Subject: Mecanum robot car for schools

We make teaching kits and sell them to schools through education dealers. We need a four-wheel mecanum robot car that pupils program with a micro:bit card. It carries an ultrasonic sensor head that pans 90° to each side. We expect to sell 5,000 a year. Dealers hold few spares, so a teacher must be able to change a wheel with one small screwdriver.

The car is kept in a tray 165 mm square and 120 mm high, with the head left at any angle. Ready to run, with its 45 g cell and 9 g card, it should weigh at most 320 g. It should drive at 0.3 to 0.6 m/s from a full cell to a nearly flat one, climb a 10° ramp and clear 10 mm under its belly. The sensor should sit at least 80 mm above the floor, to look over brick models, and see a wall from 30 mm to 3 m.

The card's edge is 51.6 mm wide and 1.6 mm thick. Pupils push it in with 40 N while the car stands on a table, and pull it out with 40 N while holding the car. The head must survive 10 N straight back at sensor height, from running under a shelf.

Power is one 18650 cell (18.4 x 65 mm, 3.7 V, 2.2 to 2.5 Ah). It must last a 45-minute lesson, recharge overnight in the car from a USB lead, and do no harm if put in backwards. The car should take toy-brick pins (4.8 mm, 8 mm pitch) and have sockets for six more hobby servos. It is used on dry indoor floors and must meet EN 55032 class B.

Parts and assembly may cost 22 euros, without cell and card. We have assembly benches, a laser cutter, printers, a lathe and a small press. Our regular suppliers do sheet metal, castings, extrusions, turned parts, plastics, rubber, circuit boards and catalogue motors.

---

## What the car has to withstand

Driving loads are small. Ready to run, the car weighs about 241 + 54 = 295 g, or 0.7 N per wheel. The hard case is a pupil pressing in the card. The socket stands 23 mm behind the front axle on a 79 mm wheelbase, so the front axle takes 40 × 56/79 = 28 N. With the car's own weight that is about 15 N per front wheel. This load sizes the pins, shafts, motor holders and base. The 10 N knock sizes the head.

## One board as the chassis

| Choice | Taken | Alternative | Why it loses |
|---|---|---|---|
| Base | circuit board carries everything | separate plate with the board on spacers | one more plate, spacers and screws in every car, against the 22 euros |
| Drive | N20 gearmotors, 9.6 g each | common 70 mm hobby gearmotors, about 29 g each | 295 + 4 × 19.4 = 373 g, over 320 g |
| Head servo | hung through the board | stood on top | needs a bracket, and lifts the same head by 15.9 mm to 121 mm, over the tray |
| Cell | lengthwise | crosswise | the 77 mm holder takes the full 75 mm width, where brick holes and headers go |
| Wheel hub | two halves closed over the pins | one piece with slanted pin holes | nine slanted cores in the mould |

The board is 75 x 136 x 1.6 mm. Between the axles the card push bends it with 40 × 23 × 56/79 = 652 N·mm. Beside the socket's anchor holes that gives 652/30.9 = 21 MPa. Across the car, the wheels 57 mm out bend it with about 20 × (57 - 13) = 880 N·mm, which is again about 21 MPa, averaged over the 100 mm of board left along its middle line. Both are low for FR4, which breaks above 300 MPa. A 1.0 mm board would bend four times as far, which is bad for soldered joints.

The motors lie across the car with their gearbox faces at the board's edges. This leaves a gap between the front pair, and the 12 mm wide servo hangs in it.

## Speed and torque from one cell

The motors run straight from the cell through their bridges. With a 100:1 gearbox they turn at about 183 rpm on 3.7 V, so a 47 mm wheel gives 0.45 m/s. In proportion to voltage that is 0.37 m/s at 3.0 V and 0.51 m/s at 4.2 V. A 50:1 gearbox would double this and break the upper limit. At 150:1 the car would fall to 0.24 m/s on a low cell.

The ramp needs 0.295 × 9.81 × sin 10° = 0.50 N. I add a tenth of the weight, 0.29 N, for rolling. Per wheel that is 0.20 N × 23.5 mm = 4.7 N·mm, against 15 rated and 55 stalled.

The wheel's middle stands 19.5 mm outside the gearbox face. Under 15 N at the wheel's middle the 3 mm shaft sees about 130 MPa where its flat begins, and about 175 MPa when a roller touches the floor near its outer end. Even mild steel yields only at about 235 MPa. The gearbox's short brass bush is the part to watch.

## A round wheel made of nine rollers

Nine rollers sit at 45° on a 19 mm radius. Each is 9 mm thick in the middle and 7 mm at its ends, over 18.6 mm. Halfway to the next roller, at 20°, the outline still reaches 19 cos 20° + 6.6 sin 20° + 3.5 × 0.97 = 23.5 mm, so the car does not hop.

Each roller turns on a 1.6 x 24 mm steel pin. With 15 N at mid-span, the pin sees 15 × 21.8/4/0.40 = 204 MPa, well within the 900 MPa or more of hard-drawn stainless wire. Soft 304 yields at about 205 MPa, so the order must say hard-drawn.

The pin ends sit in blind slots that open toward the wheel's middle plane. The mould can draw them, and the wheel closes the same way. The inner half grips each pin by 0.1 mm, so nine pins stand alone while the rollers go on. The outer half has play, nearly all of it away from the axle, so a loaded roller hardly sinks. The hub's lobes stop at 23.0 mm radius, 0.5 mm inside the wheel's outline, less the play in the roller's bore and what the soft tread gives.

Sideways travel needs rollers of opposite slant, so the hub halves come in two hands. Front left and rear right share one hand.

A hexagonal adapter is pressed on each motor shaft. The wheel slides over it and one screw holds it. That is the one-screwdriver wheel change.

## The panning head

The sensor is an HC-SR04, rated for 20 mm to 4 m. A metal-geared servo of the SG90's size turns it. Taking the head as 20 g, its inertia is about 7 × 10⁻⁶ kg·m². Reaching 500°/s in 0.05 s takes about 0.0012 N·m, against 0.05 rated.

The face is 2.5 mm PETG, bent once and screwed to the servo's own horn. Acrylic is stiffer and stronger but brittle: a harder blow would crack it and leave edges that can cut a pupil. A 10 N knock bends the foot at its screws: 10 × 45/19.2 = 23 MPa nominal. I estimate about 37 MPa at the slot edges, against about 50, where PETG yields. The grille's sharp-cornered slots leave 7.9 mm of stem, which sees 10 × 18.3/8.2 = 22 MPa nominal, and the bend has a 3.2 mm hole. The peaks at both are not worked out yet. At 90° the face's edge stays 9.7 mm clear of the card.

The horn has 20 teeth and fits in 18° steps, so it can sit up to 9° off centre. The foot's screws therefore pass through slots of 2.4 x 5.2 mm. Turning the face by 9° moves it 8.5 × sin 9° = 1.3 mm at each screw, and the slots give (5.2 - 2.4)/2 = 1.4 mm each way.

## Materials and processes at 5,000 cars

| Piece | Per car | Material | Process | What it asks of the shape |
|---|---|---|---|---|
| Chassis board | 1 | FR4 | etched, drilled, routed | rounded window corners |
| Motor holder | 4 | ABS | injection moulding | 1° draft, open channel |
| Shaft adapter | 4 | acetal | injection moulding | 0.5° taper |
| Inner hub, two hands | 2 + 2 | ABS | injection moulding | slots open along the axle |
| Outer hub, two hands | 2 + 2 | ABS | injection moulding | the same |
| Roller core | 36 | PA6 | injection moulding | thickest at the parting |
| Roller tread | 36 | TPE | moulded over the core | core ends left bare |
| Roller pin | 36 | stainless steel 304 | wire cut, chamfered, tumbled | plain cylinder |
| Face bracket | 1 | PETG | laser-cut, bent hot | one bend, inside radius 2.5 mm |

With 180,000 rollers a year, moulding soon pays for its tools. The face stays a laser part and needs no mould.

Gearmotors, servo with horn, sensor, card socket, cell holder, switch, lights, headers and fasteners are catalogue parts.

## Power and wires

The charger gives 0.25 A. A protector guards the cell, and a diode holds it shut if the cell is reversed. A step-up converter supplies 2 A at 5 V to servos, sensor and lights. The slide switch works a transistor and carries almost no current. The model has the switch, but the charger, protector, diode, converter, transistor, USB socket, motor bridges and servo driver still need places on the board.

The motor leads rise 5 mm from the tags to pads straight above, because short leads radiate less. The servo's lead comes up through a notch beside its case and loops round the card to a header. Four wires run from the sensor in a slack loop, so the head can turn.

## Assembly and service

1. Solder the parts on top of the board and screw down the cell holder.
2. Press each adapter on its loose motor. A split clamp grips the bare shaft, so the gearbox takes none of the force.
3. Clamp the motors under the board and solder their leads.
4. Pass the servo's plug through the window, drop the servo in and bolt its ears.
5. Screw the sensor to the face. Drive the servo to its middle from a tester, fit the horn, then the face, and turn the face straight before tightening its screws. Plug in.
6. Build the wheels, push them on and fit one screw each.

## Check against the brief

- **Tray:** met. The car is 137 mm wide and 105.5 mm high. With the head turned about 48° it is 146 mm long. The tray has 165 mm each way and 120 mm of height.
- **Mass:** not shown yet. The estimate of 295 g is only 8% under 320 g, so the full parts list, fuses included, must be added up and a complete car weighed.
- **Speed:** by calculation about 0.35 to 0.50 m/s with rolling drag, less what the motor fuses' resistance takes. To be confirmed on the floor with the fuses in, down to a nearly flat cell.
- **Ramp:** met by calculation, 4.7 of 15 N·mm.
- **Belly clearance:** 14.2 mm under the servo, against 10 mm, and about 11.5 mm under its lead if the lead is dressed as planned. It needs a clip to keep it there, which the model lacks.
- **Sensor height and range:** height met, 92 mm against 80 mm. The module is rated for the range, but echoes from the floor are to be tested.
- **Pan:** not certain, as the servo's nominal travel is just 90° each way. With round holes in the foot the head could sit up to 9° off centre and lose that on one side; the slots let the face be set straight on the horn. The servo's full travel is still to be tested; if it falls short, one with more travel must replace it.
- **Card, 40 N in:** met by calculation for board, pins and shafts. Motor holders, adapters and hubs are still to be calculated. The gearbox's bush, with the wheel 19.5 mm outside it, and the strain at the soldered parts are to be tested. If the bush gives way, the shaft needs an outer bearing.
- **Card, 40 N out:** 20 N per anchor pin if the contacts carry nothing. Joints to be tested.
- **Card and cell fit:** met. The slot is 52.0 x 1.9 mm for the 51.6 x 1.6 mm edge, the bay 18.6 x 73.8 mm for the 18.4 x 65 mm cell and its spring.
- **Knock:** met by calculation for the spline; the horn, its screws and the servo's case are to be tested. The face sees 37 of 50 MPa at its foot, but the grille's corners must be rounded, and grille and bend calculated, before it can pass. An SG90's plastic spline, 4.3 mm at its root, would see about 10 × 51/7.7 = 66 MPa, close to what acetal bears. The metal-geared servo's brass spline, tapped M2, sees 10 × 51/7.4 = 69 MPa, against 200 or more for drawn brass. This servo is dearer and about 4 g heavier. Its fit in window and horn, its thread and its stall current have to be checked on a sample.
- **Lesson:** met by estimate, 2.2 Ah/1.7 A = 1.3 h against 0.75 h.
- **Charging:** 2.5 Ah/0.25 A = 10 h plus the final taper; to be tested.
- **Reversed cell:** provided for; to be tested.
- **Brick pins:** met for size and pitch, with fourteen 4.8 mm holes on an 8 mm grid. How well pins hold in a 1.6 mm board is to be tested.
- **Six more servos:** met, seven free sockets. The 5 V supply leaves 1.14 A, so only one or two can start under load together.
- **Wheel change:** met, one screw. Two kinds of spare wheel serve all four places.
- **EN 55032:** to be tested.
- **22 euros:** not costed; parts and assembly must be priced before release. The board as chassis, the single holder design and the catalogue drives serve it.

Known weak spots: the gearbox bush carries the overhung wheel and has no seal. Without encoders the car will drift off a straight line. Only the pupil's code limits how long a motor stays stalled, and by then it may be hot enough to burn fingers. Each wheel motor needs a resettable fuse that carries its running current and opens at stall; the rating has to be found by test, on the ramp and with a nearly flat cell too. The model below doesn't have these fuses, and no car may be sold until they are in.

design.py (build123d, millimetres) builds the pieces and their assembly, and ends with product, the parts list, where each made piece names the folder of its shop programs. Its other words: bodies: what moves as one, the first standing still; joins: how the copies of a body hold; joints: a tree, each at 0 in the pose drawn; stops: copies that meet at the end of a range; couples: gears, screws, belts and cables; rolls: how it runs on the floor; cables: drawn only; order: each copy with the way it comes from, and how far; show: about six seconds of the product at work; along: threaded on before the wire is fixed; yearly: how many are made in a year; spec: the ratings, loads, sizes and flows of such a product; drives: what moves each axis; tools: tool points with their payload. Part 1 of 2:

FILE: design.py
"""Four-wheel mecanum robot car for a micro:bit card, with a panning ultrasonic head.

x points to the robot's left, y to its rear; the origin lies on the floor under the middle of the front axle.
"""
from functools import cache
from math import cos, radians, sin, tan

from build123d import *


ON_BASE = (Align.CENTER, Align.CENTER, Align.MIN)
HANGING = (Align.CENTER, Align.CENTER, Align.MAX)
SIDES = (1, -1)  # left, right
DRAFT, LEAD_IN, COVE = 1, 0.3, 0.6

# Running gear
WHEEL_R, WHEELBASE, HALF_TRACK = 23.5, 79, 57
WHEELS = {  # side, axle, hand, turn of the first roller past the top
    "front left": (1, 0, "A", 17), "front right": (-1, 0, "B", 10),
    "rear left": (1, WHEELBASE, "B", 21), "rear right": (-1, WHEELBASE, "A", 15)}

# Rollers
ROLLERS, ROLLER_SKEW, ROLLER_R, ROLLER_END_R, TREAD_L = 9, 45, 4.5, 3.5, 18.6
ROLLER_CIRCLE_R = WHEEL_R - ROLLER_R
CORE_L, CORE_D, CORE_END_D, CORE_BORE = 19.2, 5.2, 4.8, 1.8
PIN_D, PIN_L, PIN_CHAMFER = 1.6, 24, 0.2
ROLLER_GAP, ROLLER_END_PLAY, PIN_PLAY, PIN_GRIP = 0.45, 0.2, 0.1, 0.1
SLOT_MOUTH, SLOT_FLARE, SLOT_END_FLARE = 3, 25, 10  # each pin slot opens like a funnel
PIN_SLOTS = {  # room toward the axle, away from it, over the pin and beyond its end, and the height at which the funnel ends
    "inner": (-PIN_GRIP / 2, -PIN_GRIP / 2, 0, 0, 6.7),  # a press seat: each pin stands by itself while the wheel is open
    "outer": (PIN_PLAY / 5, 2 * PIN_PLAY, PIN_PLAY, 2 * PIN_PLAY, 7.2)}  # the play lies outward, so a loaded roller keeps the lobes off the floor

# Hub halves: z runs from the wheel's middle plane to the half's own face
HUB_H, HUB_PARTING, DRUM_R, RIM_R, RECESS_R, FLOOR_R = 10.9, 9, 13.8, 17.6, 12.7, 12.2
LOBE = [  # degrees from the roller's middle, tip radius, half depth, lowest and highest z
    (10, 19.6, 1.4, 8.0, 9.2), (12.5, 21.1, 2.4, 6.7, 9.8), (16, 22.5, 3.3, 5.5, 10.9), (21, 23.0, 3.6, 4.9, 11.4), (26, 22.8, 3.6, 5.4, 11.3),
    (32, 21.7, 3.3, 6.8, 11.1), (40, 20.0, 2.9, 7.8, 10.8), (48, 18.4, 2.2, 8.3, 10.4), (56, 17.0, 1.4, 8.6, 9.7)]
BLEND_RUN, BLEND_FALL = 1.35, 0.3  # a lobe's inner flank: its length and its drop, as parts of the lobe's depth and height
FIN = [  # the ridge behind each pin slot, in the same terms
    (20, 19.6, 2.4, 6.2, 9.8), (24, 21.2, 3.2, 4.5, 10.0), (28, 21.4, 3.3, 4.3, 10.0), (33, 20.6, 3.1, 5.2, 9.9),
    (40, 19.1, 2.6, 6.6, 9.8), (47, 17.6, 2.0, 7.7, 9.6), (53, 16.4, 1.4, 8.3, 9.4)]
EGG = [  # half a section: part of its depth in from the tip, part of its height, and the way on from there
    (0, 0, 0, 1), (0.08, 0.55, -0.3, 0.9), (0.42, 0.9, -0.85, 0.4), (1, 1, -1, 0), (1.6, 0.8, -0.8, -0.6), (1.9, 0.4, -0.4, -0.9)]
SPIGOT_R, SPIGOT_H, PEG_D, PEG_H = 11.7, 1, 2.4, 2.4
INNER_FLOOR, OUTER_FLOOR, HUB_PLAY = 3.8, 1.2, 0.1
HUB_BOSS_D, HUB_BOSS_TOP = 10.6, 9.5
HUB_SCREW_R, HUB_SCREWS, HUB_SCREW_SEAT, HUB_SCREW_L = 8.8, 4, 2.4, 8
SCREW_BOSS_D, SCREW_BOSS_TOP, PILOT_D = 4.2, 7.6, 1.6
WHEEL_SCREW_SEAT, WHEEL_SCREW_L = 2, 8

# Shaft adapter: its bore takes the N20's 3 mm D shaft
ADAPTER_AF, ADAPTER_FROM, ADAPTER_DRAFT = 6.6, 41.5, 0.5
BORE_PLAY, ADAPTER_GRIP, CRUSH_RIB_D, CRUSH_RIB_L, CRUSH_RIB_ANGLE = 0.05, 0.1, 0.6, 4.5, 130
PILOT_GRIP, PILOT_L = 0.04, 2  # a short land at the bore's floor centres the shaft's tip
ADAPTER_L = HALF_TRACK - SPIGOT_H - ADAPTER_FROM

# N20 gearmotor: z runs along the shaft from the gearbox face
MOTOR_W, MOTOR_H, GEARBOX_L, CAN_L, CAP_L, PLATE_T = 12, 10, 9.1, 13.8, 1.2, 0.8
MID_PLATE, SHAFT_D, SHAFT_FLAT, SHAFT_L = 4.6, 3, 2.5, 10
TAG_SPAN, TAG_AT = 7.5, 25.2
GEAR_RATIO, GEAR_STAGES, LAY_R, LAY_ANGLE = 100, 4, 3.3, 24
STAGE_RATIO = GEAR_RATIO ** (1 / GEAR_STAGES)
LAY_AT = (LAY_R * cos(radians(LAY_ANGLE)), LAY_R * sin(radians(LAY_ANGLE)))
GEAR_R, PINION_R = (LAY_R * share / (STAGE_RATIO + 1) - 0.05 for share in (STAGE_RATIO, 1))

# Chassis board
BOARD_W, BOARD_FRONT, BOARD_REAR, BOARD_T, BOARD_CORNER = 75, -30.5, 105.5, 1.6, 5
ADAPTER_BORE_L = BOARD_W / 2 + SHAFT_L - ADAPTER_FROM
BOARD_Z = WHEEL_R + MOTOR_H / 2
DECK = BOARD_Z + BOARD_T
BRICK_D, BRICK_PITCH, BRICK_Y = 4.8, 8, 29.5  # toy-brick pins: 4.8, both sides on one 8 mm grid
BRICK_X = 4 * BRICK_PITCH
BRICK_HOLES = [(s * (BRICK_X - column * BRICK_PITCH), BRICK_Y + row * BRICK_PITCH) for s in SIDES for column in (0, 1) for row in range(column, 4)]

# Motor holder
HOLDER_L, HOLDER_W, HOLDER_FLOOR, HOLDER_PLAY, HOLDER_GRIP = 23, 15.4, 1.8, 0.1, 0.04
EAR_SPAN, EAR_X, EAR_W, EAR_L, EAR_T, HOLDER_HOLE = 27, 28, 8.4, 34.4, 3.6, 2.7
NUT_POCKET_AF, NUT_POCKET_H, RIB_H = 5.2, 1.8, 0.6
RELIEF_L, RELIEF_H = 7.2, 2  # room for the servo headers' solder joints
HOLDER_SCREWS = [(s * EAR_X, axle + end * EAR_SPAN / 2) for s, axle, _, _ in WHEELS.values() for end in (-1, 1)]
MOTOR_PADS = [(s * (BOARD_W / 2 - TAG_AT), axle + end * TAG_SPAN / 2) for s, axle, _, _ in WHEELS.values() for end in (-1, 1)]

# Pan servo, metal-geared, of the SG90's size: z from the underside of its ears, origin on the output axis
PAN_Y = -12
SERVO_W, SERVO_L, SERVO_DROP, SERVO_TOP, TURRET_TOP, SERVO_WALL = 12, 22.6, 15.9, 7, 11, 0.9
SERVO_MID = (SERVO_L - SERVO_W) / 2
SERVO_EARS_L, SERVO_EAR_T, SERVO_HOLE_SPAN, IDLER_Y, SERVO_SEAM = 32.2, 2.4, 27.6, 5.8, -12
SERVO_JOINT, CASE_SCREW_SINK, COLLAR_D, COLLAR_H = 4.4, 1, 8, 0.3
CASE_SCREWS = [(s * (SERVO_W / 2 - 1.3), SERVO_MID + end * (SERVO_L / 2 - 1.3)) for s in SIDES for end in (-1, 1)]
SPLINE_D, SPLINE_ROOT_D, SPLINE_TEETH, SPLINE_TOP = 4.8, 4.3, 20, 14.2
SERVO_SCREWS = [(0, PAN_Y + SERVO_MID + end * SERVO_HOLE_SPAN / 2) for end in (-1, 1)]
WINDOW_PLAY, WINDOW_CORNER = 0.3, 0.6
NOTCH_X, NOTCH_Y, NOTCH_W, NOTCH_L = -7.6, 3.1, 3.2, 8.6  # the servo's 7.6 x 2.5 plug comes up here, beside the fitted case
ROOT_NOTCH_W, ROOT_NOTCH_L = 4.6, 1.5  # under the front ear: the lead's root passes as the servo drops in

# The servo's own cross horn, on its 20-tooth spline
HORN_SPAN, HORN_CROSS, HORN_HUB_D, HORN_TIP_D, HORN_H, SOCKET_DEPTH = 35, 17, 7, 4, 4.4, 2.6
HORN_TIP_T, HORN_ROOT_T, HORN_EDGE = 2, 3.4, 0.4
HORN_TOP = DECK + SPLINE_TOP + HORN_H - SOCKET_DEPTH
HORN_SCREW_SINK, HORN_SCREW_L = 1, 5  # the screw's head lies below the foot
FOOT_SCREW_X, FOOT_SCREW_L, HORN_HOLE_D, HORN_HOLE_PITCH = 8.5, 7, 1.4, 3.2
HORN_HOLES = [(s * (FOOT_SCREW_X + k * HORN_HOLE_PITCH), 0) for s in SIDES for k in range(-1, 3)] + [(0, s * 6.5) for s in SIDES]

# Face: origin on the pan axis, under the foot; heights in FACE_OUTLINE and GRILLE count from the eyes
FACE_T, FACE_AHEAD, EYE_Z = 2.5, 10.5, 46.2
BEND_R = FACE_T  # hot-bent PETG needs one thickness inside
STEM_W, FOOT_L, FOOT_CORNER = 23.2, 21, 3.5
FACE_OUTLINE = [(STEM_W / 2, -18.3), (24.5, -12.2), (24.5, 7.7), (19, 13.2), (6, 13.2), (4, 11.2)]
GRILLE, GRILLE_H, GRILLE_LEAN = [(16, -16.9), (13.6, -21.7), (11.2, -26.5)], 2.4, 0.6  # width and height of each slot's upper edge
EYE_D, CRYSTAL_SLOT, JOINT_SLOT, SONAR_HOLE_D = 16.8, (12, 5), (12, 3.3), 2
FOOT_SLOT, BEND_HOLE_D, BEND_HOLE_ANGLE = (5.2, 2.4), 3.2, 36  # the slots let the face be set straight, up to 9 degrees either way on the horn

# HC-SR04 module: z forward from the front of its board, y up
SONAR_W, SONAR_H, SONAR_T, SONAR_HOLES, SONAR_SCREW_L = 45, 20, 1.6, (41, 16.5), 6
EYE_SPAN, CAN_D, CAN_H, CAN_MOUTH, CRYSTAL_Y, SONAR_PINS_Y, SONAR_PINS_BACK = 26, 16, 11.2, 12.8, 7.3, -7.8, 3.8
SONAR_SCREWS = [(-SONAR_HOLES[0] / 2, SONAR_HOLES[1] / 2), (SONAR_HOLES[0] / 2, -SONAR_HOLES[1] / 2)]

# Parts on the board
PITCH, POST, POST_UP, POST_DOWN, PLUG_L = 2.54, 0.64, 8.3, 3, 12  # 2.54 mm pin headers
FOUR = [(k - 1.5) * PITCH for k in range(4)]
FRONT_HEADER_X, FRONT_HEADER_Y, SERVO_HEADER_X, SERVO_HEADER_Y = 17.2, 15.2, 16.2, 66
HEADERS = {  # the servo blocks have a blue signal row, a red 5 V row and a black ground row
    "black": [(s * FRONT_HEADER_X, FRONT_HEADER_Y) for s in SIDES] + [(s * SERVO_HEADER_X, SERVO_HEADER_Y + 2 * PITCH) for s in SIDES],
    "red": [(s * SERVO_HEADER_X, SERVO_HEADER_Y + PITCH) for s in SIDES],
    "blue": [(s * SERVO_HEADER_X, SERVO_HEADER_Y) for s in SIDES]}
HEADER_PINS = [(x + step, y) for rows in HEADERS.values() for x, y in rows for step in FOUR]
SOCKET_Y, SOCKET_L, SOCKET_W, SOCKET_H, TAIL_REACH, TAIL_T = 23, 54.6, 5.6, 10.5, 4.2, 0.35
ANCHOR_SPAN, ANCHOR_D = 52.4, 1.1  # a pin through the board at each end of the socket
SOCKET_ANCHORS = [(s * ANCHOR_SPAN / 2, SOCKET_Y) for s in SIDES]
CARD_W, CARD_T, CARD_PITCH, CARD_CONTACTS = 51.6, 1.6, 1.27, 40  # micro:bit edge connector
BAY_Y, BAY_L, BAY_W, BAY_H, BAY_WALL, CELL_D, CELL_Z = 67, 77, 21, 18.8, 1.6, 18.4, 10.7  # for an 18650 cell
BAY_SILL, BAY_SHOULDER, BAY_RELIEF, BAY_RELIEF_LEAN = 11, 12, 5, 4  # the lips stand clear of both end walls, so that they can spring
BAY_MOUTH = 17.2  # between the lips: the cell snaps past them
BAY_SCREW_SPAN, BAY_SCREW_L, BAY_PIN_SPAN = 44, 5, 72
RIVET_H = 2  # the plus rivet meets the cell's cap, and keeps its rim off the contact's leg
BAY_SCREWS, BAY_PINS = ([(0, BAY_Y + end * span / 2) for end in (-1, 1)] for span in (BAY_SCREW_SPAN, BAY_PIN_SPAN))
SWITCH_AT, SWITCH_BODY, SWITCH_PITCH, KNOB, SWITCH_THROW = (19, 101.8), (12.8, 6.6, 6.8), 4.7, 3.2, 2.2
SWITCH_SEAM, SWITCH_SHEET, SWITCH_LUG = 2.8, 0.5, 1.6
LAMP_X, LAMP_Y, LAMP_D, LAMP_FLANGE_D, LAMP_L, LAMP_PITCH, LAMP_LEAD_BACK = 29.8, -19.1, 7.8, 9, 10.4, 1.5, 0.9
TAIL_LIGHT_X, TAIL_LIGHT_Y = 32, 100.3
RECEIVER_Y = -26.5
LEAD_HOLES = {  # hole size: places
    0.8: [(s * LAMP_X + (k - 1.5) * LAMP_PITCH, LAMP_Y + LAMP_LEAD_BACK) for s in SIDES for k in range(4)] + [(k * PITCH, RECEIVER_Y) for k in (-1, 0, 1)],
    1.0: HEADER_PINS, 1.2: MOTOR_PADS + BAY_PINS, 1.3: SOCKET_ANCHORS,
    1.5: [(SWITCH_AT[0] + k * SWITCH_PITCH, SWITCH_AT[1]) for k in (-1, 0, 1)]}
M2_HOLE = 2.2
SCREW_HOLES = {HOLDER_HOLE: HOLDER_SCREWS, M2_HOLE: SERVO_SCREWS[1:] + BAY_SCREWS}  # the front servo screw's hole is part of the window


# ---------------------------------------------------------------- chassis

def board_outline():
    with BuildSketch() as outline:
        with Locations((0, (BOARD_FRONT + BOARD_REAR) / 2)):
            RectangleRounded(BOARD_W, BOARD_REAR - BOARD_FRONT, BOARD_CORNER)
    return outline.sketch


def servo_window():
    length = SERVO_L + 2 * WINDOW_PLAY
    with BuildSketch() as window:
        with Locations((0, PAN_Y + SERVO_MID)):
            Rectangle(SERVO_W + 2 * WINDOW_PLAY, length)
            with Locations((0, -length / 2)):
                Rectangle(ROOT_NOTCH_W, 2 * ROOT_NOTCH_L)
        with Locations((NOTCH_X, NOTCH_Y)):
            Rectangle(NOTCH_W, NOTCH_L)
        fillet(window.vertices(), WINDOW_CORNER)
        with Locations(SERVO_SCREWS[0]):
            Circle(M2_HOLE / 2)
    return window.sketch


def make_chassis_board():
    outline, window = board_outline(), servo_window()
    with BuildPart() as board:
        with BuildSketch():
            add(outline)
            add(window, mode=Mode.SUBTRACT)
            for d, places in {BRICK_D: BRICK_HOLES, **SCREW_HOLES, **LEAD_HOLES}.items():
                with Locations(*places):
                    Circle(d / 2, mode=Mode.SUBTRACT)
        extrude(amount=BOARD_T)
    return board.part


def holder_channel():
    """Takes the N20's 12 x 10 body, through a lead-in at the mouth."""
    floor, depth = MOTOR_W / 2 + HOLDER_PLAY, MOTOR_H - HOLDER_GRIP
    mouth = floor + depth * tan(radians(DRAFT))
    right = [(floor, -depth), (mouth, -LEAD_IN), (mouth + LEAD_IN, 0)]
    with BuildSketch(Plane.YZ) as channel:
        Polygon(*right, *[(-y, z) for y, z in reversed(right)], align=None)
        fillet(channel.vertices().group_by(Axis.Y)[0], COVE)
    return channel.sketch


def holder_relief():
    with BuildSketch(Plane.XZ) as relief:
        Polygon((-HOLDER_L - 1, 0), (-HOLDER_L - 1, -RELIEF_H), (RELIEF_L - HOLDER_L - 0.3, -RELIEF_H), (RELIEF_L - HOLDER_L, 0), align=None)
    return relief.sketch


def make_motor_holder():
    """z = 0 lies against the board, x = 0 at the gearbox face. Channel and rib hold the motor by its form, tight or not."""
    depth, channel, relief = MOTOR_H - HOLDER_GRIP, holder_channel(), holder_relief()
    ear_x = EAR_X - BOARD_W / 2
    screws = [(ear_x, end * EAR_SPAN / 2, -EAR_T) for end in (-1, 1)]
    with BuildPart() as holder:
        with BuildSketch():
            with Locations((-HOLDER_L / 2, 0)):
                Rectangle(HOLDER_L, HOLDER_W)
        extrude(amount=-(depth + HOLDER_FLOOR), taper=DRAFT)
        with BuildSketch():  # ears
            with Locations((ear_x, 0)):
                RectangleRounded(EAR_W, EAR_L, 3)
        extrude(amount=-EAR_T, taper=DRAFT)
        fillet(holder.edges().sort_by_distance((ear_x, 0, -EAR_T)).filter_by_position(Axis.Z, -EAR_T - 0.1, 0.1 - EAR_T)[:2], 2 * COVE)
        extrude(channel, HOLDER_L, dir=(-1, 0, 0), mode=Mode.SUBTRACT)
        extrude(relief, HOLDER_W, both=True, mode=Mode.SUBTRACT)
        with BuildSketch(Plane.XY.offset(-depth)):  # rib between two gearbox plates
            with Locations((-(PLATE_T + MID_PLATE) / 2, 0)):
                Rectangle(MID_PLATE - PLATE_T - 2 * HOLDER_PLAY, MOTOR_W / 2)
        extrude(amount=RIB_H, taper=5 * DRAFT)
        with BuildSketch(*[Plane(place) for place in screws]):
            RegularPolygon(NUT_POCKET_AF / 2, 6, major_radius=False)
        extrude(amount=NUT_POCKET_H, taper=DRAFT, mode=Mode.SUBTRACT)
        with Locations(*screws):
            Cylinder(HOLDER_HOLE / 2, EAR_T, align=ON_BASE, mode=Mode.SUBTRACT)
    return holder.part


# ---------------------------------------------------------------- wheel

def roller_seat(hand="A"):
    """The first roller's place in its wheel, z along the pin."""
    return Pos(ROLLER_CIRCLE_R, 0, 0) * Rot(-ROLLER_SKEW if hand == "A" else ROLLER_SKEW, 0, 0)


def barrel(gap=0.0, length=TREAD_L):
    """The roller's outside: an arc whose envelope round the wheel is a circle."""
    with BuildPart() as body:
        with BuildSketch(Plane.XZ):
            with BuildLine():
                ThreePointArc((ROLLER_END_R + gap, -length / 2), (ROLLER_R + gap, 0), (ROLLER_END_R + gap, length / 2))
                Polyline((ROLLER_END_R + gap, length / 2), (0, length / 2), (0, -length / 2), (ROLLER_END_R + gap, -length / 2))
            make_face()
        revolve(axis=Axis.Z)
    return body.part


def core_body():
    """Thickest in the middle, which keys the tread and gives both mould halves their draft."""
    with BuildPart() as body:
        with BuildSketch(Plane.XZ):
            Polygon((0, -CORE_L / 2), (CORE_END_D / 2, -CORE_L / 2), (CORE_D / 2, 0), (CORE_END_D / 2, CORE_L / 2), (0, CORE_L / 2), align=None)
        revolve(axis=Axis.Z)
    return body.part


def make_roller_core():
    body = core_body()
    with BuildPart() as core:
        add(body)
        for end in (0, 180):
            with Locations(Rot(end, 0, 0)):
                Cone(CORE_BORE / 2, CORE_BORE / 2 + CORE_L / 2 * tan(radians(DRAFT / 2)) + 0.005, CORE_L / 2, align=ON_BASE, mode=Mode.SUBTRACT)
        mouths = [e for e in core.edges().filter_by(GeomType.CIRCLE) if e.radius < CORE_BORE and abs(e.center().Z) > 1]
        chamfer(mouths, LEAD_IN)
    return core.part


def make_roller_tread():
    body, core = barrel(), core_body()
    with BuildPart() as tread:
        add(body)
        fillet([e for e in tread.edges() if e.is_closed], 0.4)
        add(core, mode=Mode.SUBTRACT)
    return tread.part


def make_roller_pin():
    with BuildPart() as pin:
        Cylinder(PIN_D / 2, PIN_L)
        chamfer(pin.edges().filter_by(GeomType.CIRCLE), PIN_CHAMFER)
    return pin.part


def teardrop(rows, blended=False):
    """A lobe, lofted through egg-shaped sections that are widest at the mould's parting. Blended, its crown flows into the hub's face."""
    with BuildPart() as lobe:
        for angle, tip, depth, low, high in rows:
            over, under = high - HUB_PARTING, HUB_PARTING - low
            points = [(tip - i * depth, HUB_PARTING - h * under) for i, h, _, _ in EGG[:0:-1]] + [(tip - i * depth, HUB_PARTING + h * over) for i, h, _, _ in EGG]
            ways = [(-u * depth, v * under) for _, _, u, v in EGG[:0:-1]] + [(u * depth, v * over) for _, _, u, v in EGG]
            if blended:
                run, fall = BLEND_RUN * depth, BLEND_FALL * over
                points[-2:] = [(tip - depth - run / 2, high - 0.4 * fall), (tip - depth - run, high - fall)]
                ways[-2:] = [(-run, -1.2 * fall)] * 2
            with BuildSketch(Plane.XZ.rotated((0, 0, angle))):
                with BuildLine():
                    add(Edge.make_spline([Vector(p) for p in points], [Vector(w) * 0.55 for w in ways], parameters=list(range(len(points))), scale=False))
                    Line(points[-1], points[0])
                make_face()
        loft()
    return lobe.part


@cache
def hub_blank():
    """Drum, rim and the nine lobes, before the rollers' rooms are cut."""
    lobe, fin = teardrop(LOBE, blended=True), teardrop(FIN)
    with BuildPart() as blank:
        with BuildSketch(Plane.XZ) as wall:
            with BuildLine():
                Polyline((RIM_R - 1.9, HUB_H), (RECESS_R, HUB_H), (FLOOR_R, INNER_FLOOR), (FLOOR_R - 0.1, 0), (DRUM_R, 0), (DRUM_R + 0.3, 5), (RIM_R - 0.5, HUB_PARTING - 1.2))
                RadiusArc((RIM_R - 0.5, HUB_PARTING - 1.2), (RIM_R, HUB_PARTING), -1.8)
                RadiusArc((RIM_R, HUB_PARTING), (RIM_R - 1.9, HUB_H), -2)
            make_face()
            fillet(wall.vertices().sort_by_distance((RECESS_R, HUB_H))[0], 0.6)
        revolve(axis=Axis.Z)
        with PolarLocations(0, ROLLERS):
            add(lobe + fin)
    return blank.part


def pin_slot(half):
    """The blind slot for a pin's end. It opens toward the wheel's middle, as the mould draws and as the wheel is closed."""
    inward, outward, over, beyond, throat = PIN_SLOTS[half]
    side, root, end = PIN_D / 2 + over, TREAD_L / 2 - 1, PIN_L / 2 + beyond
    at = lambda along, up: (along * sin(radians(ROLLER_SKEW)) - up * cos(radians(ROLLER_SKEW)), along * cos(radians(ROLLER_SKEW)) + up * sin(radians(ROLLER_SKEW)))
    (heel_y, heel_z), flare = at(end, -side), (throat - SLOT_MOUTH) * tan(radians(SLOT_FLARE))
    near, far = ROLLER_CIRCLE_R - PIN_D / 2 - inward, ROLLER_CIRCLE_R + PIN_D / 2 + outward
    with BuildPart() as slot:
        with BuildSketch(Plane.YZ):
            Polygon((at(root, side)[0], SLOT_MOUTH), (heel_y + (heel_z - SLOT_MOUTH) * tan(radians(SLOT_END_FLARE)), SLOT_MOUTH),
                    (heel_y, heel_z), at(end, side), at(root, side), align=None)
        extrude(amount=WHEEL_R)
        with BuildSketch(Plane.XZ):
            Polygon((near - flare, SLOT_MOUTH), (far + flare, SLOT_MOUTH), (far, throat), (far, HUB_H), (near, HUB_H), (near, throat), align=None)
        extrude(amount=-WHEEL_R, mode=Mode.INTERSECT)
    return slot.part


@cache
def roller_room(half):
    """What one roller and the end of its pin take from that half of the hub."""
    face, width = CORE_L / 2 + ROLLER_END_PLAY, ROLLER_END_R + ROLLER_GAP - 0.05
    roller, slot = roller_seat() * barrel(ROLLER_GAP, 2 * face), pin_slot(half)
    with BuildPart() as room:
        add(roller)
        with BuildSketch(Plane(roller_seat()).offset(face)):  # open under the roller's end, for the mould
            Polygon((-width, 0), (width, 0), (width + 0.3, 6), (-width - 0.3, 6), align=None)
        extrude(amount=-face / 2)
        add(slot)
    return room.part


@cache
def hub_rim(half):
    blank, room = hub_blank(), roller_room(half)
    with BuildPart() as rim:
        add(blank)
        with PolarLocations(0, ROLLERS):
            add(room, mode=Mode.SUBTRACT)
    return rim.part


def adapter_apothem(along):
    return ADAPTER_AF / 2 - along * tan(radians(ADAPTER_DRAFT))


def web(thickness, boss_top, taper):
    """A hub's floor, coved into its middle boss and into the wall of the recess."""
    boss, wall = HUB_BOSS_D / 2, FLOOR_R + 0.05
    with BuildPart() as floor:
        with BuildSketch(Plane.XZ) as section:
            Polygon((0, 0), (RECESS_R, 0), (RECESS_R, thickness + 2 * COVE), (wall + 0.1, thickness + 2 * COVE), (wall, thickness), (boss, thickness),
                    (boss - (boss_top - thickness) * tan(radians(taper)), boss_top), (0, boss_top), align=None)
            fillet([v for v in section.vertices() if 0 < v.X < RECESS_R and min(abs(v.Y - thickness), abs(v.Y - boss_top)) < 0.01], COVE)
        revolve(axis=Axis.Z)
    return floor.part


@cache
def inner_floor():
    """The inner half's web, with the hexagon boss, the screw seats and the hole for the peg."""
    plain = web(INNER_FLOOR, HUB_BOSS_TOP, DRAFT)
    with BuildPart() as floor:
        add(plain)
        Cone(SPIGOT_R + 0.35, SPIGOT_R + 0.05, SPIGOT_H, align=ON_BASE, mode=Mode.SUBTRACT)
        with BuildSketch(Plane.XY.offset(SPIGOT_H)):
            RegularPolygon(adapter_apothem(ADAPTER_L) + HUB_PLAY, 6, major_radius=False)
        with BuildSketch(Plane.XY.offset(HUB_BOSS_TOP)):
            RegularPolygon(adapter_apothem(ADAPTER_L + SPIGOT_H - HUB_BOSS_TOP) + HUB_PLAY, 6, major_radius=False)
        loft(mode=Mode.SUBTRACT)
        chamfer(floor.edges().filter_by(GeomType.LINE).group_by(Axis.Z)[-1], 0.3)
        with Locations((0, 0, INNER_FLOOR)):
            with PolarLocations(HUB_SCREW_R, HUB_SCREWS, 45):
                CounterBoreHole(1.1, 2.15, INNER_FLOOR - HUB_SCREW_SEAT)
            with Locations((HUB_SCREW_R, 0)):
                Hole(PEG_D / 2 + HUB_PLAY)
    return floor.part


@cache
def outer_floor():
    """The outer half's web, with spigot and peg, four screw bosses and the seat of the wheel screw."""
    plain = web(OUTER_FLOOR, WHEEL_SCREW_SEAT, 30 * DRAFT)
    with BuildPart() as floor:
        add(plain)
        Cone(SPIGOT_R - 0.05, SPIGOT_R + 0.25, SPIGOT_H, align=HANGING)
        with Locations((HUB_SCREW_R, 0, -SPIGOT_H)):
            Cone(PEG_D / 2 - 0.2, PEG_D / 2, PEG_H, align=HANGING)
        with PolarLocations(HUB_SCREW_R, HUB_SCREWS, 45):
            Cone(SCREW_BOSS_D / 2 + 0.15, SCREW_BOSS_D / 2, SCREW_BOSS_TOP, align=ON_BASE)
            with Locations((0, 0, -SPIGOT_H)):
                Cone(PILOT_D / 2 + 0.04, PILOT_D / 2 - 0.04, HUB_SCREW_L + SPIGOT_H - HUB_SCREW_SEAT + 0.7, align=ON_BASE, mode=Mode.SUBTRACT)
        Cylinder(1.1, 4 * WHEEL_SCREW_SEAT, mode=Mode.SUBTRACT)
    return floor.part


def hub_floor(half):
    return inner_floor() if half == "inner" else outer_floor()


def hub_half(half, hand):
    rim, floor = hub_rim(half), hub_floor(half)
    with BuildPart() as hub:
        add(rim)
        add(floor)
        if hand == "B":
            mirror(about=Plane.XZ, mode=Mode.REPLACE)
    return hub.part


def make_inner_hub_a():
    return hub_half("inner", "A")


def make_inner_hub_b():
    return hub_half("inner", "B")


def make_outer_hub_a():
    return hub_half("outer", "A")


def make_outer_hub_b():
    return hub_half("outer", "B")


def make_shaft_adapter():
    """z = 0 is the end toward the motor. The flat and two crush ribs opposite it each stand ADAPTER_GRIP into the shaft."""
    bore_r = SHAFT_D / 2 + BORE_PLAY
    with BuildPart() as adapter:
        with BuildSketch():
            RegularPolygon(adapter_apothem(0), 6, major_radius=False)
        extrude(amount=ADAPTER_L, taper=ADAPTER_DRAFT)
        chamfer(adapter.edges().group_by(Axis.Z)[-1], 0.4)
        with BuildSketch():
            Circle(bore_r)
            with Locations((SHAFT_FLAT - SHAFT_D / 2 - ADAPTER_GRIP, 0)):
                Rectangle(SHAFT_D, SHAFT_D, align=(Align.MIN, Align.CENTER), mode=Mode.SUBTRACT)
        extrude(amount=ADAPTER_BORE_L, mode=Mode.SUBTRACT)
        Cone(bore_r + 0.3, bore_r - 0.7, 1, align=ON_BASE, mode=Mode.SUBTRACT)
        with BuildSketch(Plane.XY.offset(ADAPTER_BORE_L)):
            Circle(bore_r + 0.2)
            Circle((SHAFT_D - PILOT_GRIP) / 2, mode=Mode.SUBTRACT)
        extrude(amount=-PILOT_L)
        with Locations((0, 0, ADAPTER_BORE_L - CRUSH_RIB_L)):
            with PolarLocations((SHAFT_D + CRUSH_RIB_D) / 2 - ADAPTER_GRIP, 2, CRUSH_RIB_ANGLE, 360 - 2 * CRUSH_RIB_ANGLE, endpoint=True):
                Cylinder(CRUSH_RIB_D / 2, CRUSH_RIB_L, align=ON_BASE)
                Cone(0.1, CRUSH_RIB_D / 2, 1, align=HANGING)
        with Locations((0, 0, ADAPTER_L)):  # pilot for the wheel screw
            Cone(PILOT_D / 2 - 0.04, PILOT_D / 2 + 0.04, WHEEL_SCREW_L - WHEEL_SCREW_SEAT - SPIGOT_H + 2, align=HANGING, mode=Mode.SUBTRACT)
    return adapter.part


# ---------------------------------------------------------------- head

def face_plate():
    """The upright part, from the top of the bend."""
    right = [(STEM_W / 2, BEND_R + FACE_T)] + [(x, EYE_Z + z) for x, z in FACE_OUTLINE]
    with BuildSketch() as plate:
        Polygon(*right, *[(-x, z) for x, z in reversed(right)], align=None)
        with Locations((0, EYE_Z)):
            with GridLocations(EYE_SPAN, 0, 2, 1):
                Circle(EYE_D / 2, mode=Mode.SUBTRACT)
            with GridLocations(*SONAR_HOLES, 2, 2):
                Circle(SONAR_HOLE_D / 2, mode=Mode.SUBTRACT)
            with Locations((0, CRYSTAL_Y)):
                RectangleRounded(*CRYSTAL_SLOT, 1.6, mode=Mode.SUBTRACT)
            with Locations((0, SONAR_PINS_Y)):
                SlotOverall(*JOINT_SLOT, mode=Mode.SUBTRACT)
            for width, top in GRILLE:
                Polygon((-width / 2, top), (GRILLE_LEAN - width / 2, top - GRILLE_H), (width / 2 - GRILLE_LEAN, top - GRILLE_H), (width / 2, top), align=None, mode=Mode.SUBTRACT)
    return plate.sketch


def face_foot():
    """The level part, from the end of the bend. It is whole between its two screws, where a knock on the eyes bends it most."""
    rear = FOOT_L - FACE_AHEAD
    right = [(STEM_W / 2, BEND_R + FACE_T - FACE_AHEAD), (STEM_W / 2, rear - FOOT_CORNER), (STEM_W / 2 - FOOT_CORNER, rear)]
    with BuildSketch() as foot:
        Polygon(*right, *[(-x, y) for x, y in reversed(right)], align=None)
        with GridLocations(2 * FOOT_SCREW_X, 0, 2, 1):
            SlotOverall(*FOOT_SLOT, rotation=90, mode=Mode.SUBTRACT)
    return foot.sketch


def make_face_bracket():
    outer = BEND_R + FACE_T
    bend = Axis((0, outer - FACE_AHEAD, outer), (1, 0, 0))
    spread = tan(BEND_HOLE_D / 2 / (BEND_R + FACE_T / 2))
    through = Plane(bend.position, x_dir=(1, 0, 0), z_dir=(0, -sin(radians(BEND_HOLE_ANGLE)), -cos(radians(BEND_HOLE_ANGLE))))
    plate, foot = Plane.XZ.offset(FACE_AHEAD) * face_plate(), face_foot()
    with BuildPart() as bracket:
        extrude(plate, FACE_T, dir=(0, 1, 0))
        extrude(foot, FACE_T, dir=(0, 0, 1))
        with BuildSketch(Plane.XZ.offset(FACE_AHEAD - outer)):
            Rectangle(STEM_W, FACE_T, align=(Align.CENTER, Align.MIN))
        revolve(axis=Axis(bend.position, (-1, 0, 0)), revolution_arc=90)
        for r in (BEND_R / 2, outer + 0.5):  # the hole over the horn's short arm opens out in the bend
            with BuildSketch(through.offset(r)):
                Ellipse(BEND_HOLE_D / 2, r * spread)
        loft(mode=Mode.SUBTRACT)
    return bracket.part



def can_outline(wall=0.0):
    with BuildSketch() as outline:
        Circle(MOTOR_W / 2 - wall)
        Rectangle(MOTOR_W, MOTOR_H - 2 * wall, mode=Mode.INTERSECT)
    return outline.sketch


def make_gearbox_frame():
    with BuildPart() as frame:
        with BuildSketch(*[Plane.XY.offset(-z) for z in (0, MID_PLATE, GEARBOX_L - PLATE_T)]):
            RectangleRounded(MOTOR_W, MOTOR_H, 0.8)
        extrude(amount=-PLATE_T)
        with Locations((4.3, -3.3), (-4.3, 3.3)):
            Cylinder(1.1, GEARBOX_L, align=HANGING)
            Cylinder(0.7, 0.2, align=ON_BASE)
        Cylinder(2, 1, align=ON_BASE)
        Cylinder(SHAFT_D / 2 + 0.02, 3 * GEARBOX_L, mode=Mode.SUBTRACT)
        with Locations(LAY_AT):
            Cylinder(0.5, 3 * GEARBOX_L, mode=Mode.SUBTRACT)
        with GridLocations(9, 0, 2, 1):
            Cylinder(0.8, PLATE_T, align=HANGING, mode=Mode.SUBTRACT)
    return frame.part


def stack(steps, bore=0.0):
    """A turned part from rows of radius, from z, to z."""
    with BuildPart() as part:
        for radius, low, high in steps:
            with Locations((0, 0, low)):
                Cylinder(radius, high - low, align=ON_BASE)
        if bore:
            Cylinder(bore / 2, 100, mode=Mode.SUBTRACT)
    return part.part


def make_lay_gears():
    return stack([(0.5, -GEARBOX_L, 0), (GEAR_R, -8.1, -7.4), (PINION_R, -7.4, -5.4), (GEAR_R, -4.4, -3.3), (PINION_R, -3.3, -PLATE_T)])


def make_centre_gear():
    return stack([(GEAR_R, -6.9, -5.8), (PINION_R, -5.8, -3.2)], bore=0.85)


def make_output_shaft():
    turned = stack([(0.4, -7, -3), (0.7, -7.15, -7), (GEAR_R, -3, -0.9), (SHAFT_D / 2, -0.9, SHAFT_L)])
    with BuildPart() as shaft:
        add(turned)
        chamfer(shaft.edges().group_by(Axis.Z)[-1], 0.2)
        with Locations((SHAFT_FLAT - SHAFT_D / 2, 0, 2)):
            Box(SHAFT_D, SHAFT_D, SHAFT_L, align=(Align.MIN, Align.CENTER, Align.MIN), mode=Mode.SUBTRACT)
    return shaft.part


def make_motor_can():
    outside, inside = Pos(0, 0, -GEARBOX_L) * can_outline(), Pos(0, 0, -GEARBOX_L - 0.6) * can_outline(0.5)
    with BuildPart() as can:
        extrude(outside, CAN_L, dir=(0, 0, -1))
        extrude(inside, CAN_L, dir=(0, 0, -1), mode=Mode.SUBTRACT)
        Cylinder(0.52, 3 * GEARBOX_L, mode=Mode.SUBTRACT)
    return can.part


def make_motor_magnet():
    with BuildPart() as magnet:
        with BuildSketch(Plane.XY.offset(-GEARBOX_L - 1.5)):
            Circle(MOTOR_W / 2 - 0.5)
            Circle(4.1, mode=Mode.SUBTRACT)
            Polygon((0, 0), (MOTOR_W, -MOTOR_W), (MOTOR_W, MOTOR_W), align=None, mode=Mode.INTERSECT)
        extrude(amount=-9)
    return magnet.part


def make_motor_rotor():
    front, back = -GEARBOX_L, -GEARBOX_L - CAN_L
    turned = stack([(PINION_R, -8.2, -7.3), (0.5, back - CAP_L - 0.8, -8.2), (1.2, back + 0.1, front - 0.7), (3, back + 3, front - 1.2)])
    with BuildPart() as rotor:
        add(turned)
        with BuildSketch(Plane.XY.offset(front - 2.5)):
            Circle(3.9)
            with PolarLocations(3.9, 3):
                Rectangle(2, 1.2, mode=Mode.SUBTRACT)
        extrude(amount=-7)
    return rotor.part


def make_motor_cap():
    back = -GEARBOX_L - CAN_L
    outline = Pos(0, 0, back) * can_outline()
    with BuildPart() as cap:
        extrude(outline, CAP_L, dir=(0, 0, -1))
        with Locations((0, 0, back - CAP_L)):
            Cylinder(2.4, 1, align=HANGING)
        Cylinder(0.52, 6 * CAN_L, mode=Mode.SUBTRACT)
    return cap.part


def make_motor_tag():
    """Origin in the tag's eye."""
    root = TAG_AT - GEARBOX_L - CAN_L - CAP_L
    with BuildPart() as tag:
        with Locations((0, 0, root)):
            Box(2, 0.3, root + 1, align=HANGING)
        Cylinder(0.55, 1, rotation=(90, 0, 0), mode=Mode.SUBTRACT)
    return tag.part


# ---------------------------------------------------------------- bought: pan servo

def toothed(radius, teeth, depth=0.5):
    """A gear's outline, with straight flanks."""
    corners = [(radius - depth, 0), (radius, 0.2), (radius, 0.4), (radius - depth, 0.6)]
    with BuildSketch() as outline:
        Polygon(*[Vector(r, 0).rotate(Axis.Z, 360 * (k + part) / teeth) for k in range(teeth) for r, part in corners], align=None)
    return outline.sketch


def spline_outline(grow=0.0):
    with BuildSketch() as teeth:
        Polygon(*[Vector((SPLINE_ROOT_D if k % 2 else SPLINE_D) / 2 + grow, 0).rotate(Axis.Z, 180 * k / SPLINE_TEETH) for k in range(2 * SPLINE_TEETH)], align=None)
    return teeth.sketch


def servo_outline(wall=0.0):
    with BuildSketch() as outline:
        with Locations((0, SERVO_MID)):
            RectangleRounded(SERVO_W - 2 * wall, SERVO_L - 2 * wall, 0.8)
    return outline.sketch


def make_servo_case():
    outside, inside = (Pos(0, 0, wall - SERVO_DROP) * servo_outline(wall) for wall in (0, SERVO_WALL))
    with BuildPart() as case:
        with BuildSketch():
            with Locations((0, SERVO_MID)):
                RectangleRounded(SERVO_W, SERVO_EARS_L, 0.6)
                with GridLocations(0, SERVO_HOLE_SPAN, 1, 2):
                    Circle(1.1, mode=Mode.SUBTRACT)
                with GridLocations(0, SERVO_EARS_L - 1, 1, 2):
                    Rectangle(1.2, 2, mode=Mode.SUBTRACT)
        extrude(amount=SERVO_EAR_T)
        with Locations((0, SERVO_MID, SERVO_EAR_T)), GridLocations(SERVO_W - 4.2, SERVO_EARS_L - 3.4, 2, 2):  # pockets in the ears
            Box(2.6, 1.8, SERVO_EAR_T / 2, align=HANGING, mode=Mode.SUBTRACT)
        extrude(outside, SERVO_DROP + SERVO_JOINT)
        extrude(inside, SERVO_DROP + SERVO_JOINT, mode=Mode.SUBTRACT)
        with Locations((0, SERVO_MID, -1)):  # deck under the gears
            Box(SERVO_W - SERVO_WALL, SERVO_L - SERVO_WALL, 1, align=ON_BASE)
        Hole(0.75, 1)
        with BuildSketch(Plane.XY.offset(SERVO_SEAM)):  # seam of the bottom cover
            with Locations((0, SERVO_MID)):
                Rectangle(SERVO_W + 1, SERVO_L + 1)
                RectangleRounded(SERVO_W - 0.4, SERVO_L - 0.4, 0.6, mode=Mode.SUBTRACT)
        extrude(amount=0.25, mode=Mode.SUBTRACT)
        with Locations((0, -SERVO_W / 2, SERVO_SEAM)):  # the lead's exit
            Box(4.2, 3 * SERVO_WALL, 1.6, mode=Mode.SUBTRACT)
        with Locations(*[(x, y, -SERVO_DROP) for x, y in CASE_SCREWS]):
            Cylinder(1.1, SERVO_DROP + SERVO_JOINT, align=ON_BASE)
            Cylinder(0.5, SERVO_DROP + SERVO_JOINT, align=ON_BASE, mode=Mode.SUBTRACT)
            Box(2.8, 2.8, CASE_SCREW_SINK, align=ON_BASE, mode=Mode.SUBTRACT)
    return case.part


def make_servo_gear_cover():
    outside, inside = (Pos(0, 0, SERVO_JOINT) * servo_outline(wall) for wall in (0, SERVO_WALL))
    with BuildPart() as cover:
        for outline, wall, mode in ((outside, 0, Mode.ADD), (inside, SERVO_WALL, Mode.SUBTRACT)):
            extrude(outline, SERVO_TOP - SERVO_JOINT - wall, mode=mode)
            with BuildSketch(Plane.XY.offset(SERVO_TOP - wall)):
                Circle(SERVO_W / 2 - 0.1 - wall)
                with Locations((0, IDLER_Y)):
                    Circle(2.9 - wall)
            extrude(amount=TURRET_TOP - SERVO_TOP, mode=mode)
        with Locations((0, 0, TURRET_TOP)):
            Cylinder(COLLAR_D / 2, COLLAR_H, align=ON_BASE)
            Hole(SPLINE_D / 2 + 0.05, SERVO_WALL)
            Cylinder(SPLINE_D / 2 + 0.05, COLLAR_H, align=ON_BASE, mode=Mode.SUBTRACT)
        with Locations(*[(x, y, SERVO_JOINT) for x, y in CASE_SCREWS]):
            Cylinder(1.1, SERVO_TOP - SERVO_JOINT, align=ON_BASE)
            Cylinder(0.5, 2, align=ON_BASE, mode=Mode.SUBTRACT)
    return cover.part


def make_servo_output():
    gear, spline = Pos(0, 0, 6.6) * toothed(4.8, 23, 0.7), Pos(0, 0, TURRET_TOP + 0.1) * spline_outline()
    turned = stack([(0.7, -2, 6.6), (SPLINE_D / 2, 10, TURRET_TOP + 0.1)])
    with BuildPart() as output:
        add(turned)
        extrude(gear, 3.4)
        extrude(spline, SPLINE_TOP - TURRET_TOP - 0.1)
        with Locations((0, 0, SPLINE_TOP)):
            Hole(1, 6)  # tapped M2
    return output.part


def make_horn():
    """z = 0 is the upper face, on which the foot stands. The long arms thicken toward the hub."""
    reach, socket = (HORN_SPAN - HORN_TIP_D) / 2, Pos(0, 0, -HORN_H) * spline_outline(-0.015)
    with BuildPart() as horn:
        with BuildSketch():
            Polygon((-reach, -HORN_TIP_D / 2), (0, -HORN_HUB_D / 2), (reach, -HORN_TIP_D / 2), (reach, HORN_TIP_D / 2), (0, HORN_HUB_D / 2), (-reach, HORN_TIP_D / 2), align=None)
            with Locations((reach, 0), (-reach, 0)):
                Circle(HORN_TIP_D / 2)
        extrude(amount=-HORN_H)
        with BuildSketch(Plane.XZ):
            Polygon((-HORN_SPAN / 2, 0), (-HORN_SPAN / 2, -HORN_TIP_T), (0, -HORN_ROOT_T), (HORN_SPAN / 2, -HORN_TIP_T), (HORN_SPAN / 2, 0), align=None)
        extrude(amount=HORN_HUB_D, both=True, mode=Mode.INTERSECT)
        with BuildSketch():
            SlotOverall(HORN_CROSS, HORN_TIP_D, rotation=90)
        extrude(amount=-HORN_TIP_T)
        fillet(horn.faces().sort_by(Axis.Z)[-1].edges(), HORN_EDGE)
        with Locations((0, 0, -HORN_EDGE)):
            Cylinder(HORN_HUB_D / 2 - 0.05, HORN_H - HORN_EDGE, align=HANGING)
        extrude(socket, SOCKET_DEPTH, dir=(0, 0, 1), mode=Mode.SUBTRACT)
        with Locations((0, 0, -HORN_H)):
            Cone(SPLINE_D / 2 + 0.15, SPLINE_D / 2 - 0.35, 0.5, align=ON_BASE, mode=Mode.SUBTRACT)
        CounterBoreHole(M2_HOLE / 2, 2.2, HORN_SCREW_SINK)
        with Locations(*HORN_HOLES):
            Hole(HORN_HOLE_D / 2)
    return horn.part


def make_servo_middle_gear():
    """Runs free on the potentiometer's shaft."""
    gear = Pos(0, 0, 2.6) * toothed(4.7, 38, 0.4)
    turned = stack([(1.1, 0, 6.5)])
    with BuildPart() as middle:
        add(turned)
        extrude(gear, 1.6)
        Cylinder(0.75, 20, mode=Mode.SUBTRACT)
    return middle.part


def make_servo_idlers():
    """The first and third gears, on one pin."""
    gears = [Pos(0, 0, z) * toothed(4.5, 36, 0.4) for z in (0.6, 4.6)]
    turned = stack([(0.9, 0, TURRET_TOP - SERVO_WALL)])
    with BuildPart() as idlers:
        add(turned)
        for gear in gears:
            extrude(gear, 1.3)
    return idlers.part


def make_servo_motor():
    with BuildPart() as motor:
        with BuildSketch(Plane.XY.offset(-1)):
            Circle(4.9)
            Rectangle(10, 8, mode=Mode.INTERSECT)
        extrude(amount=-12)
    return motor.part


def make_servo_control():
    """Potentiometer, and the control board on its three legs."""
    with BuildPart() as control:
        with Locations((0, 0, -1)):
            Cylinder(4.6, 4.5, align=HANGING)
            Hole(0.75, 1.2)
        with Locations((0, 3, -5.5)), GridLocations(2.5, 0, 3, 1):
            Box(0.8, 0.3, 3.5, align=HANGING)
        with Locations((0, 1.2, -9)):
            Box(9.4, 9, 0.8, align=HANGING)
            with Locations((0, 0, -0.8)):
                Box(4, 5, 1.5, align=HANGING)
    return control.part

# ---------------------------------------------------------------- bought: HC-SR04 module

def make_sonar_board():
    with BuildPart() as board:
        with BuildSketch():
            RectangleRounded(SONAR_W, SONAR_H, 1.5)
            with GridLocations(*SONAR_HOLES, 2, 2):
                Circle(0.9, mode=Mode.SUBTRACT)
            with Locations(*[(x, SONAR_PINS_Y) for x in FOUR]):
                Rectangle(POST, POST, mode=Mode.SUBTRACT)
        extrude(amount=-SONAR_T)
    return board.part


def make_sonar_chip():
    with BuildPart() as chip:
        Box(3.9, 8.7, 1.6, align=HANGING)
        with GridLocations(4.9, CARD_PITCH, 2, 7):
            Box(1.1, 0.4, 0.6, align=HANGING)
    return chip.part


def make_transducer_can():
    with BuildPart() as can:
        Cylinder(CAN_D / 2, CAN_H, align=ON_BASE)
        fillet(can.edges().group_by(Axis.Z)[-1], 0.4)
        with Locations((0, 0, CAN_H)):
            Hole(CAN_MOUTH / 2, CAN_H - 2)
        with Locations((0, 0, 2)):
            Cylinder(CAN_D / 2 - 0.6, CAN_H - 2.5, align=ON_BASE, mode=Mode.SUBTRACT)
    return can.part


def make_transducer_mesh():
    """Black liner with the woven screen across its mouth."""
    wire, pitch, radius = 0.2, 0.9, CAN_D / 2 - 0.6
    with BuildPart() as mesh:
        with Locations((0, 0, 2)):
            Cylinder(radius, CAN_H - 2.5, align=ON_BASE)
        with Locations((0, 0, 2.5)):
            Cylinder(CAN_MOUTH / 2 + 0.3, CAN_H - 3.2, align=ON_BASE, mode=Mode.SUBTRACT)
        openings = [place for place in GridLocations(pitch, pitch, 15, 15) if place.position.length < CAN_MOUTH / 2 - 0.1]
        with BuildSketch(Plane.XY.offset(CAN_H - 1).rotated((0, 0, 30))):
            with Locations(*openings):
                Rectangle(pitch - wire, pitch - wire)
        extrude(amount=1, mode=Mode.SUBTRACT)
    return mesh.part


def make_transducer_cone():
    with BuildPart() as cone:
        with BuildSketch(Plane.XZ):
            Polygon((0, 2.5), (4, 2.5), (4, 5), (0.8, 5), (0.8, 6), (3.6, 7.8), (3.4, 8), (0, 6.2), align=None)
        revolve(axis=Axis.Z)
    return cone.part


def make_crystal():
    with BuildPart() as crystal:  # HC-49S
        with BuildSketch():
            SlotOverall(11, 4.6)
        extrude(amount=0.6)
        with BuildSketch():
            SlotOverall(10.1, 3.8)
        extrude(amount=3.5)
        fillet(crystal.edges().group_by(Axis.Z)[-1], 0.35)
    return crystal.part


def make_sonar_pin():
    """A right-angle post, with its solder on the board's front."""
    back = -SONAR_T - SONAR_PINS_BACK
    with BuildPart() as pin:
        with Locations((0, 0, back - POST / 2)):
            Box(POST, POST, 1.3 + POST / 2 - back, align=ON_BASE)
            Box(POST, 8, POST, align=(Align.CENTER, Align.MAX, Align.MIN))
        Cone(0.9, 0.5, 0.8, align=ON_BASE)
    return pin.part


# ---------------------------------------------------------------- bought: parts on the board

def make_header_strip():
    with BuildPart() as strip:
        with BuildSketch():
            with GridLocations(PITCH, 0, 4, 1):
                RectangleRounded(PITCH + 0.02, PITCH - 0.04, 0.4)
                Rectangle(POST - 0.02, POST - 0.02, mode=Mode.SUBTRACT)
        extrude(amount=2.5)
    return strip.part


def make_header_pin():
    with BuildPart() as pin:
        with Locations((0, 0, -POST_DOWN)):
            Box(POST, POST, POST_DOWN + POST_UP, align=ON_BASE)
        chamfer(pin.edges().group_by(Axis.Z)[-1] + pin.edges().group_by(Axis.Z)[0], 0.15)
    return pin.part


def make_plug(ways):
    """Push-on housing for 0.64 mm posts at 2.54 mm pitch; z = 0 is its mouth."""
    with BuildPart() as plug:
        with BuildSketch():
            with GridLocations(PITCH, 0, ways, 1):
                RectangleRounded(PITCH + 0.02, PITCH - 0.04, 0.25)
        extrude(amount=PLUG_L)
        with GridLocations(PITCH, 0, ways, 1):
            Box(POST - 0.02, POST - 0.02, 6.5, align=ON_BASE, mode=Mode.SUBTRACT)
            with Locations((0, 0, PLUG_L)):
                Box(1.7, 1.7, 3, align=HANGING, mode=Mode.SUBTRACT)
    return plug.part


def make_card_socket():
    with BuildPart() as socket:
        Box(SOCKET_L, SOCKET_W, SOCKET_H, align=ON_BASE)
        chamfer(socket.edges().group_by(Axis.Z)[-1], 0.3)
        with Locations((0, 0, SOCKET_H)):
            Box(CARD_W + 0.4, CARD_T + 0.3, 7.5, align=HANGING, mode=Mode.SUBTRACT)
        chamfer([e for e in socket.edges().group_by(Axis.Z)[-1] if abs(e.center().Y) < CARD_T and abs(e.center().X) < CARD_W / 2 + 0.3], 0.4)
        Box(CARD_CONTACTS * CARD_PITCH, SOCKET_W, TAIL_T, align=ON_BASE, mode=Mode.SUBTRACT)
        with GridLocations(ANCHOR_SPAN, 0, 2, 1):
            Cylinder(ANCHOR_D / 2, 2, align=ON_BASE, mode=Mode.SUBTRACT)
    return socket.part


def make_socket_tails():
    with BuildPart() as tails:
        with BuildSketch():
            Rectangle(CARD_CONTACTS * CARD_PITCH, 1)
            with GridLocations(CARD_PITCH, 0, CARD_CONTACTS, 1):
                Rectangle(0.55, 2 * TAIL_REACH)
        extrude(amount=TAIL_T)
    return tails.part


def make_socket_anchor():
    with BuildPart() as anchor:  # barbed into the housing and soldered through the board
        with Locations((0, 0, -POST_DOWN)):
            Cylinder(ANCHOR_D / 2, POST_DOWN + 2, align=ON_BASE)
        chamfer(anchor.edges().group_by(Axis.Z)[0], LEAD_IN)
    return anchor.part


def make_cell_tray():
    room = BAY_L - 2 * BAY_WALL
    with BuildPart() as tray:
        with BuildSketch(Plane.XZ) as end:
            Rectangle(BAY_W, BAY_H, align=(Align.CENTER, Align.MIN))
            fillet(end.vertices().group_by(Axis.Y)[-1], 3.5)
        extrude(amount=BAY_L / 2, both=True)
        with BuildSketch(Plane.XZ):  # the sides curl in over the cell
            with Locations((0, CELL_Z)):
                Circle(CELL_D / 2 + 0.1)
                Rectangle(CELL_D + 0.2, CELL_Z - 1.4, align=(Align.CENTER, Align.MAX))
                Rectangle(BAY_MOUTH, BAY_H, align=(Align.CENTER, Align.MIN))
            with Locations((0, BAY_SHOULDER)):
                with BuildSketch(mode=Mode.PRIVATE) as shoulders:
                    Rectangle(BAY_W + 1, BAY_H, align=(Align.CENTER, Align.MIN))
                    Circle(BAY_W / 2, mode=Mode.SUBTRACT)
                add(shoulders.sketch)
        extrude(amount=room / 2, both=True, mode=Mode.SUBTRACT)
        with BuildSketch(Plane.YZ):  # finger scallop, and a relief at each end
            Polygon((-9, BAY_SILL), (7, BAY_SILL), (12, BAY_H + 1), (-13, BAY_H + 1), align=None)
            relief = Polygon((-room / 2, BAY_SILL), (BAY_RELIEF - room / 2, BAY_SILL), (BAY_RELIEF + BAY_RELIEF_LEAN - room / 2, BAY_H + 1), (-room / 2, BAY_H + 1), align=None)
            mirror(relief, about=Plane.YZ)
        extrude(amount=BAY_W, both=True, mode=Mode.SUBTRACT)
        with BuildSketch(Plane.XZ):
            with Locations((0, CELL_Z)):
                Circle(1.3)
        extrude(amount=BAY_L, both=True, mode=Mode.SUBTRACT)
        with BuildSketch(Plane.XZ.offset(BAY_L / 2), Plane.XZ.offset(0.6 - BAY_L / 2)):
            with Locations((0, CELL_Z)):
                Circle(3.3)
        extrude(amount=-0.6, mode=Mode.SUBTRACT)
        with BuildSketch(Plane.XZ):
            with Locations((-7.2, 3.6)):
                Circle(1.4)
        extrude(amount=-BAY_L, mode=Mode.SUBTRACT)
        with Locations((0, 0, 1.4)):
            with GridLocations(0, BAY_SCREW_SPAN, 1, 2):
                CounterSinkHole(1.1, 1.9, 1.4, 90)
            with GridLocations(0, BAY_PIN_SPAN, 1, 2):
                Hole(0.45, 1.4)
    return tray.part


def make_cell_rivet():
    """z = 0 is the inside of the end wall; z points into the bay."""
    return stack([(2, -1.5, -1), (1.3, -1, 0.5), (2.1, 0.5, RIVET_H)], bore=1.8)


def make_cell_contact():
    """A washer under the rivet, with a leg down through the board."""
    leg = (BAY_L - BAY_PIN_SPAN) / 2 - BAY_WALL
    with BuildPart() as contact:
        Cylinder(4, 0.5, align=ON_BASE)
        with Locations((0, -3.5, 0)):
            Box(0.9, 1.5, leg + 0.45, align=(Align.CENTER, Align.MAX, Align.MIN))
        with Locations(Location((0, -4, leg), (90, 0, 0))):
            Cylinder(0.45, CELL_Z - 4 + POST_DOWN, align=ON_BASE)
        Cylinder(1.3, 2, mode=Mode.SUBTRACT)
    return contact.part


def make_spring_contact():
    wire, radius, length, turns, washer = 0.7, 3, 10, 4, make_cell_contact()
    with BuildPart() as spring:
        add(washer)
        with BuildLine():
            coil = Helix(length / turns, length, radius, center=(0, 0, 0.55), cone_angle=4)
        with BuildSketch(Plane(coil @ 0, z_dir=coil % 0)):
            Circle(wire / 2)
        sweep(is_frenet=True)
    return spring.part


def make_switch_body():
    length, width, height = SWITCH_BODY
    with BuildPart() as body:
        Box(length, width, SWITCH_SEAM, align=ON_BASE)
        Box(length - 2 * SWITCH_SHEET, width - 2 * SWITCH_SHEET, height - SWITCH_SHEET, align=ON_BASE)
        Box(SWITCH_LUG, width, SWITCH_SEAM + SWITCH_LUG, align=ON_BASE)
        with Locations((0, 0, height - SWITCH_SHEET)):
            Box(2 * KNOB + 1 + SWITCH_THROW, KNOB + 1.3, 2.1, align=HANGING, mode=Mode.SUBTRACT)
        with GridLocations(SWITCH_PITCH, 0, 3, 1):
            Box(1.1, 0.7, POST_DOWN, align=HANGING)
    return body.part
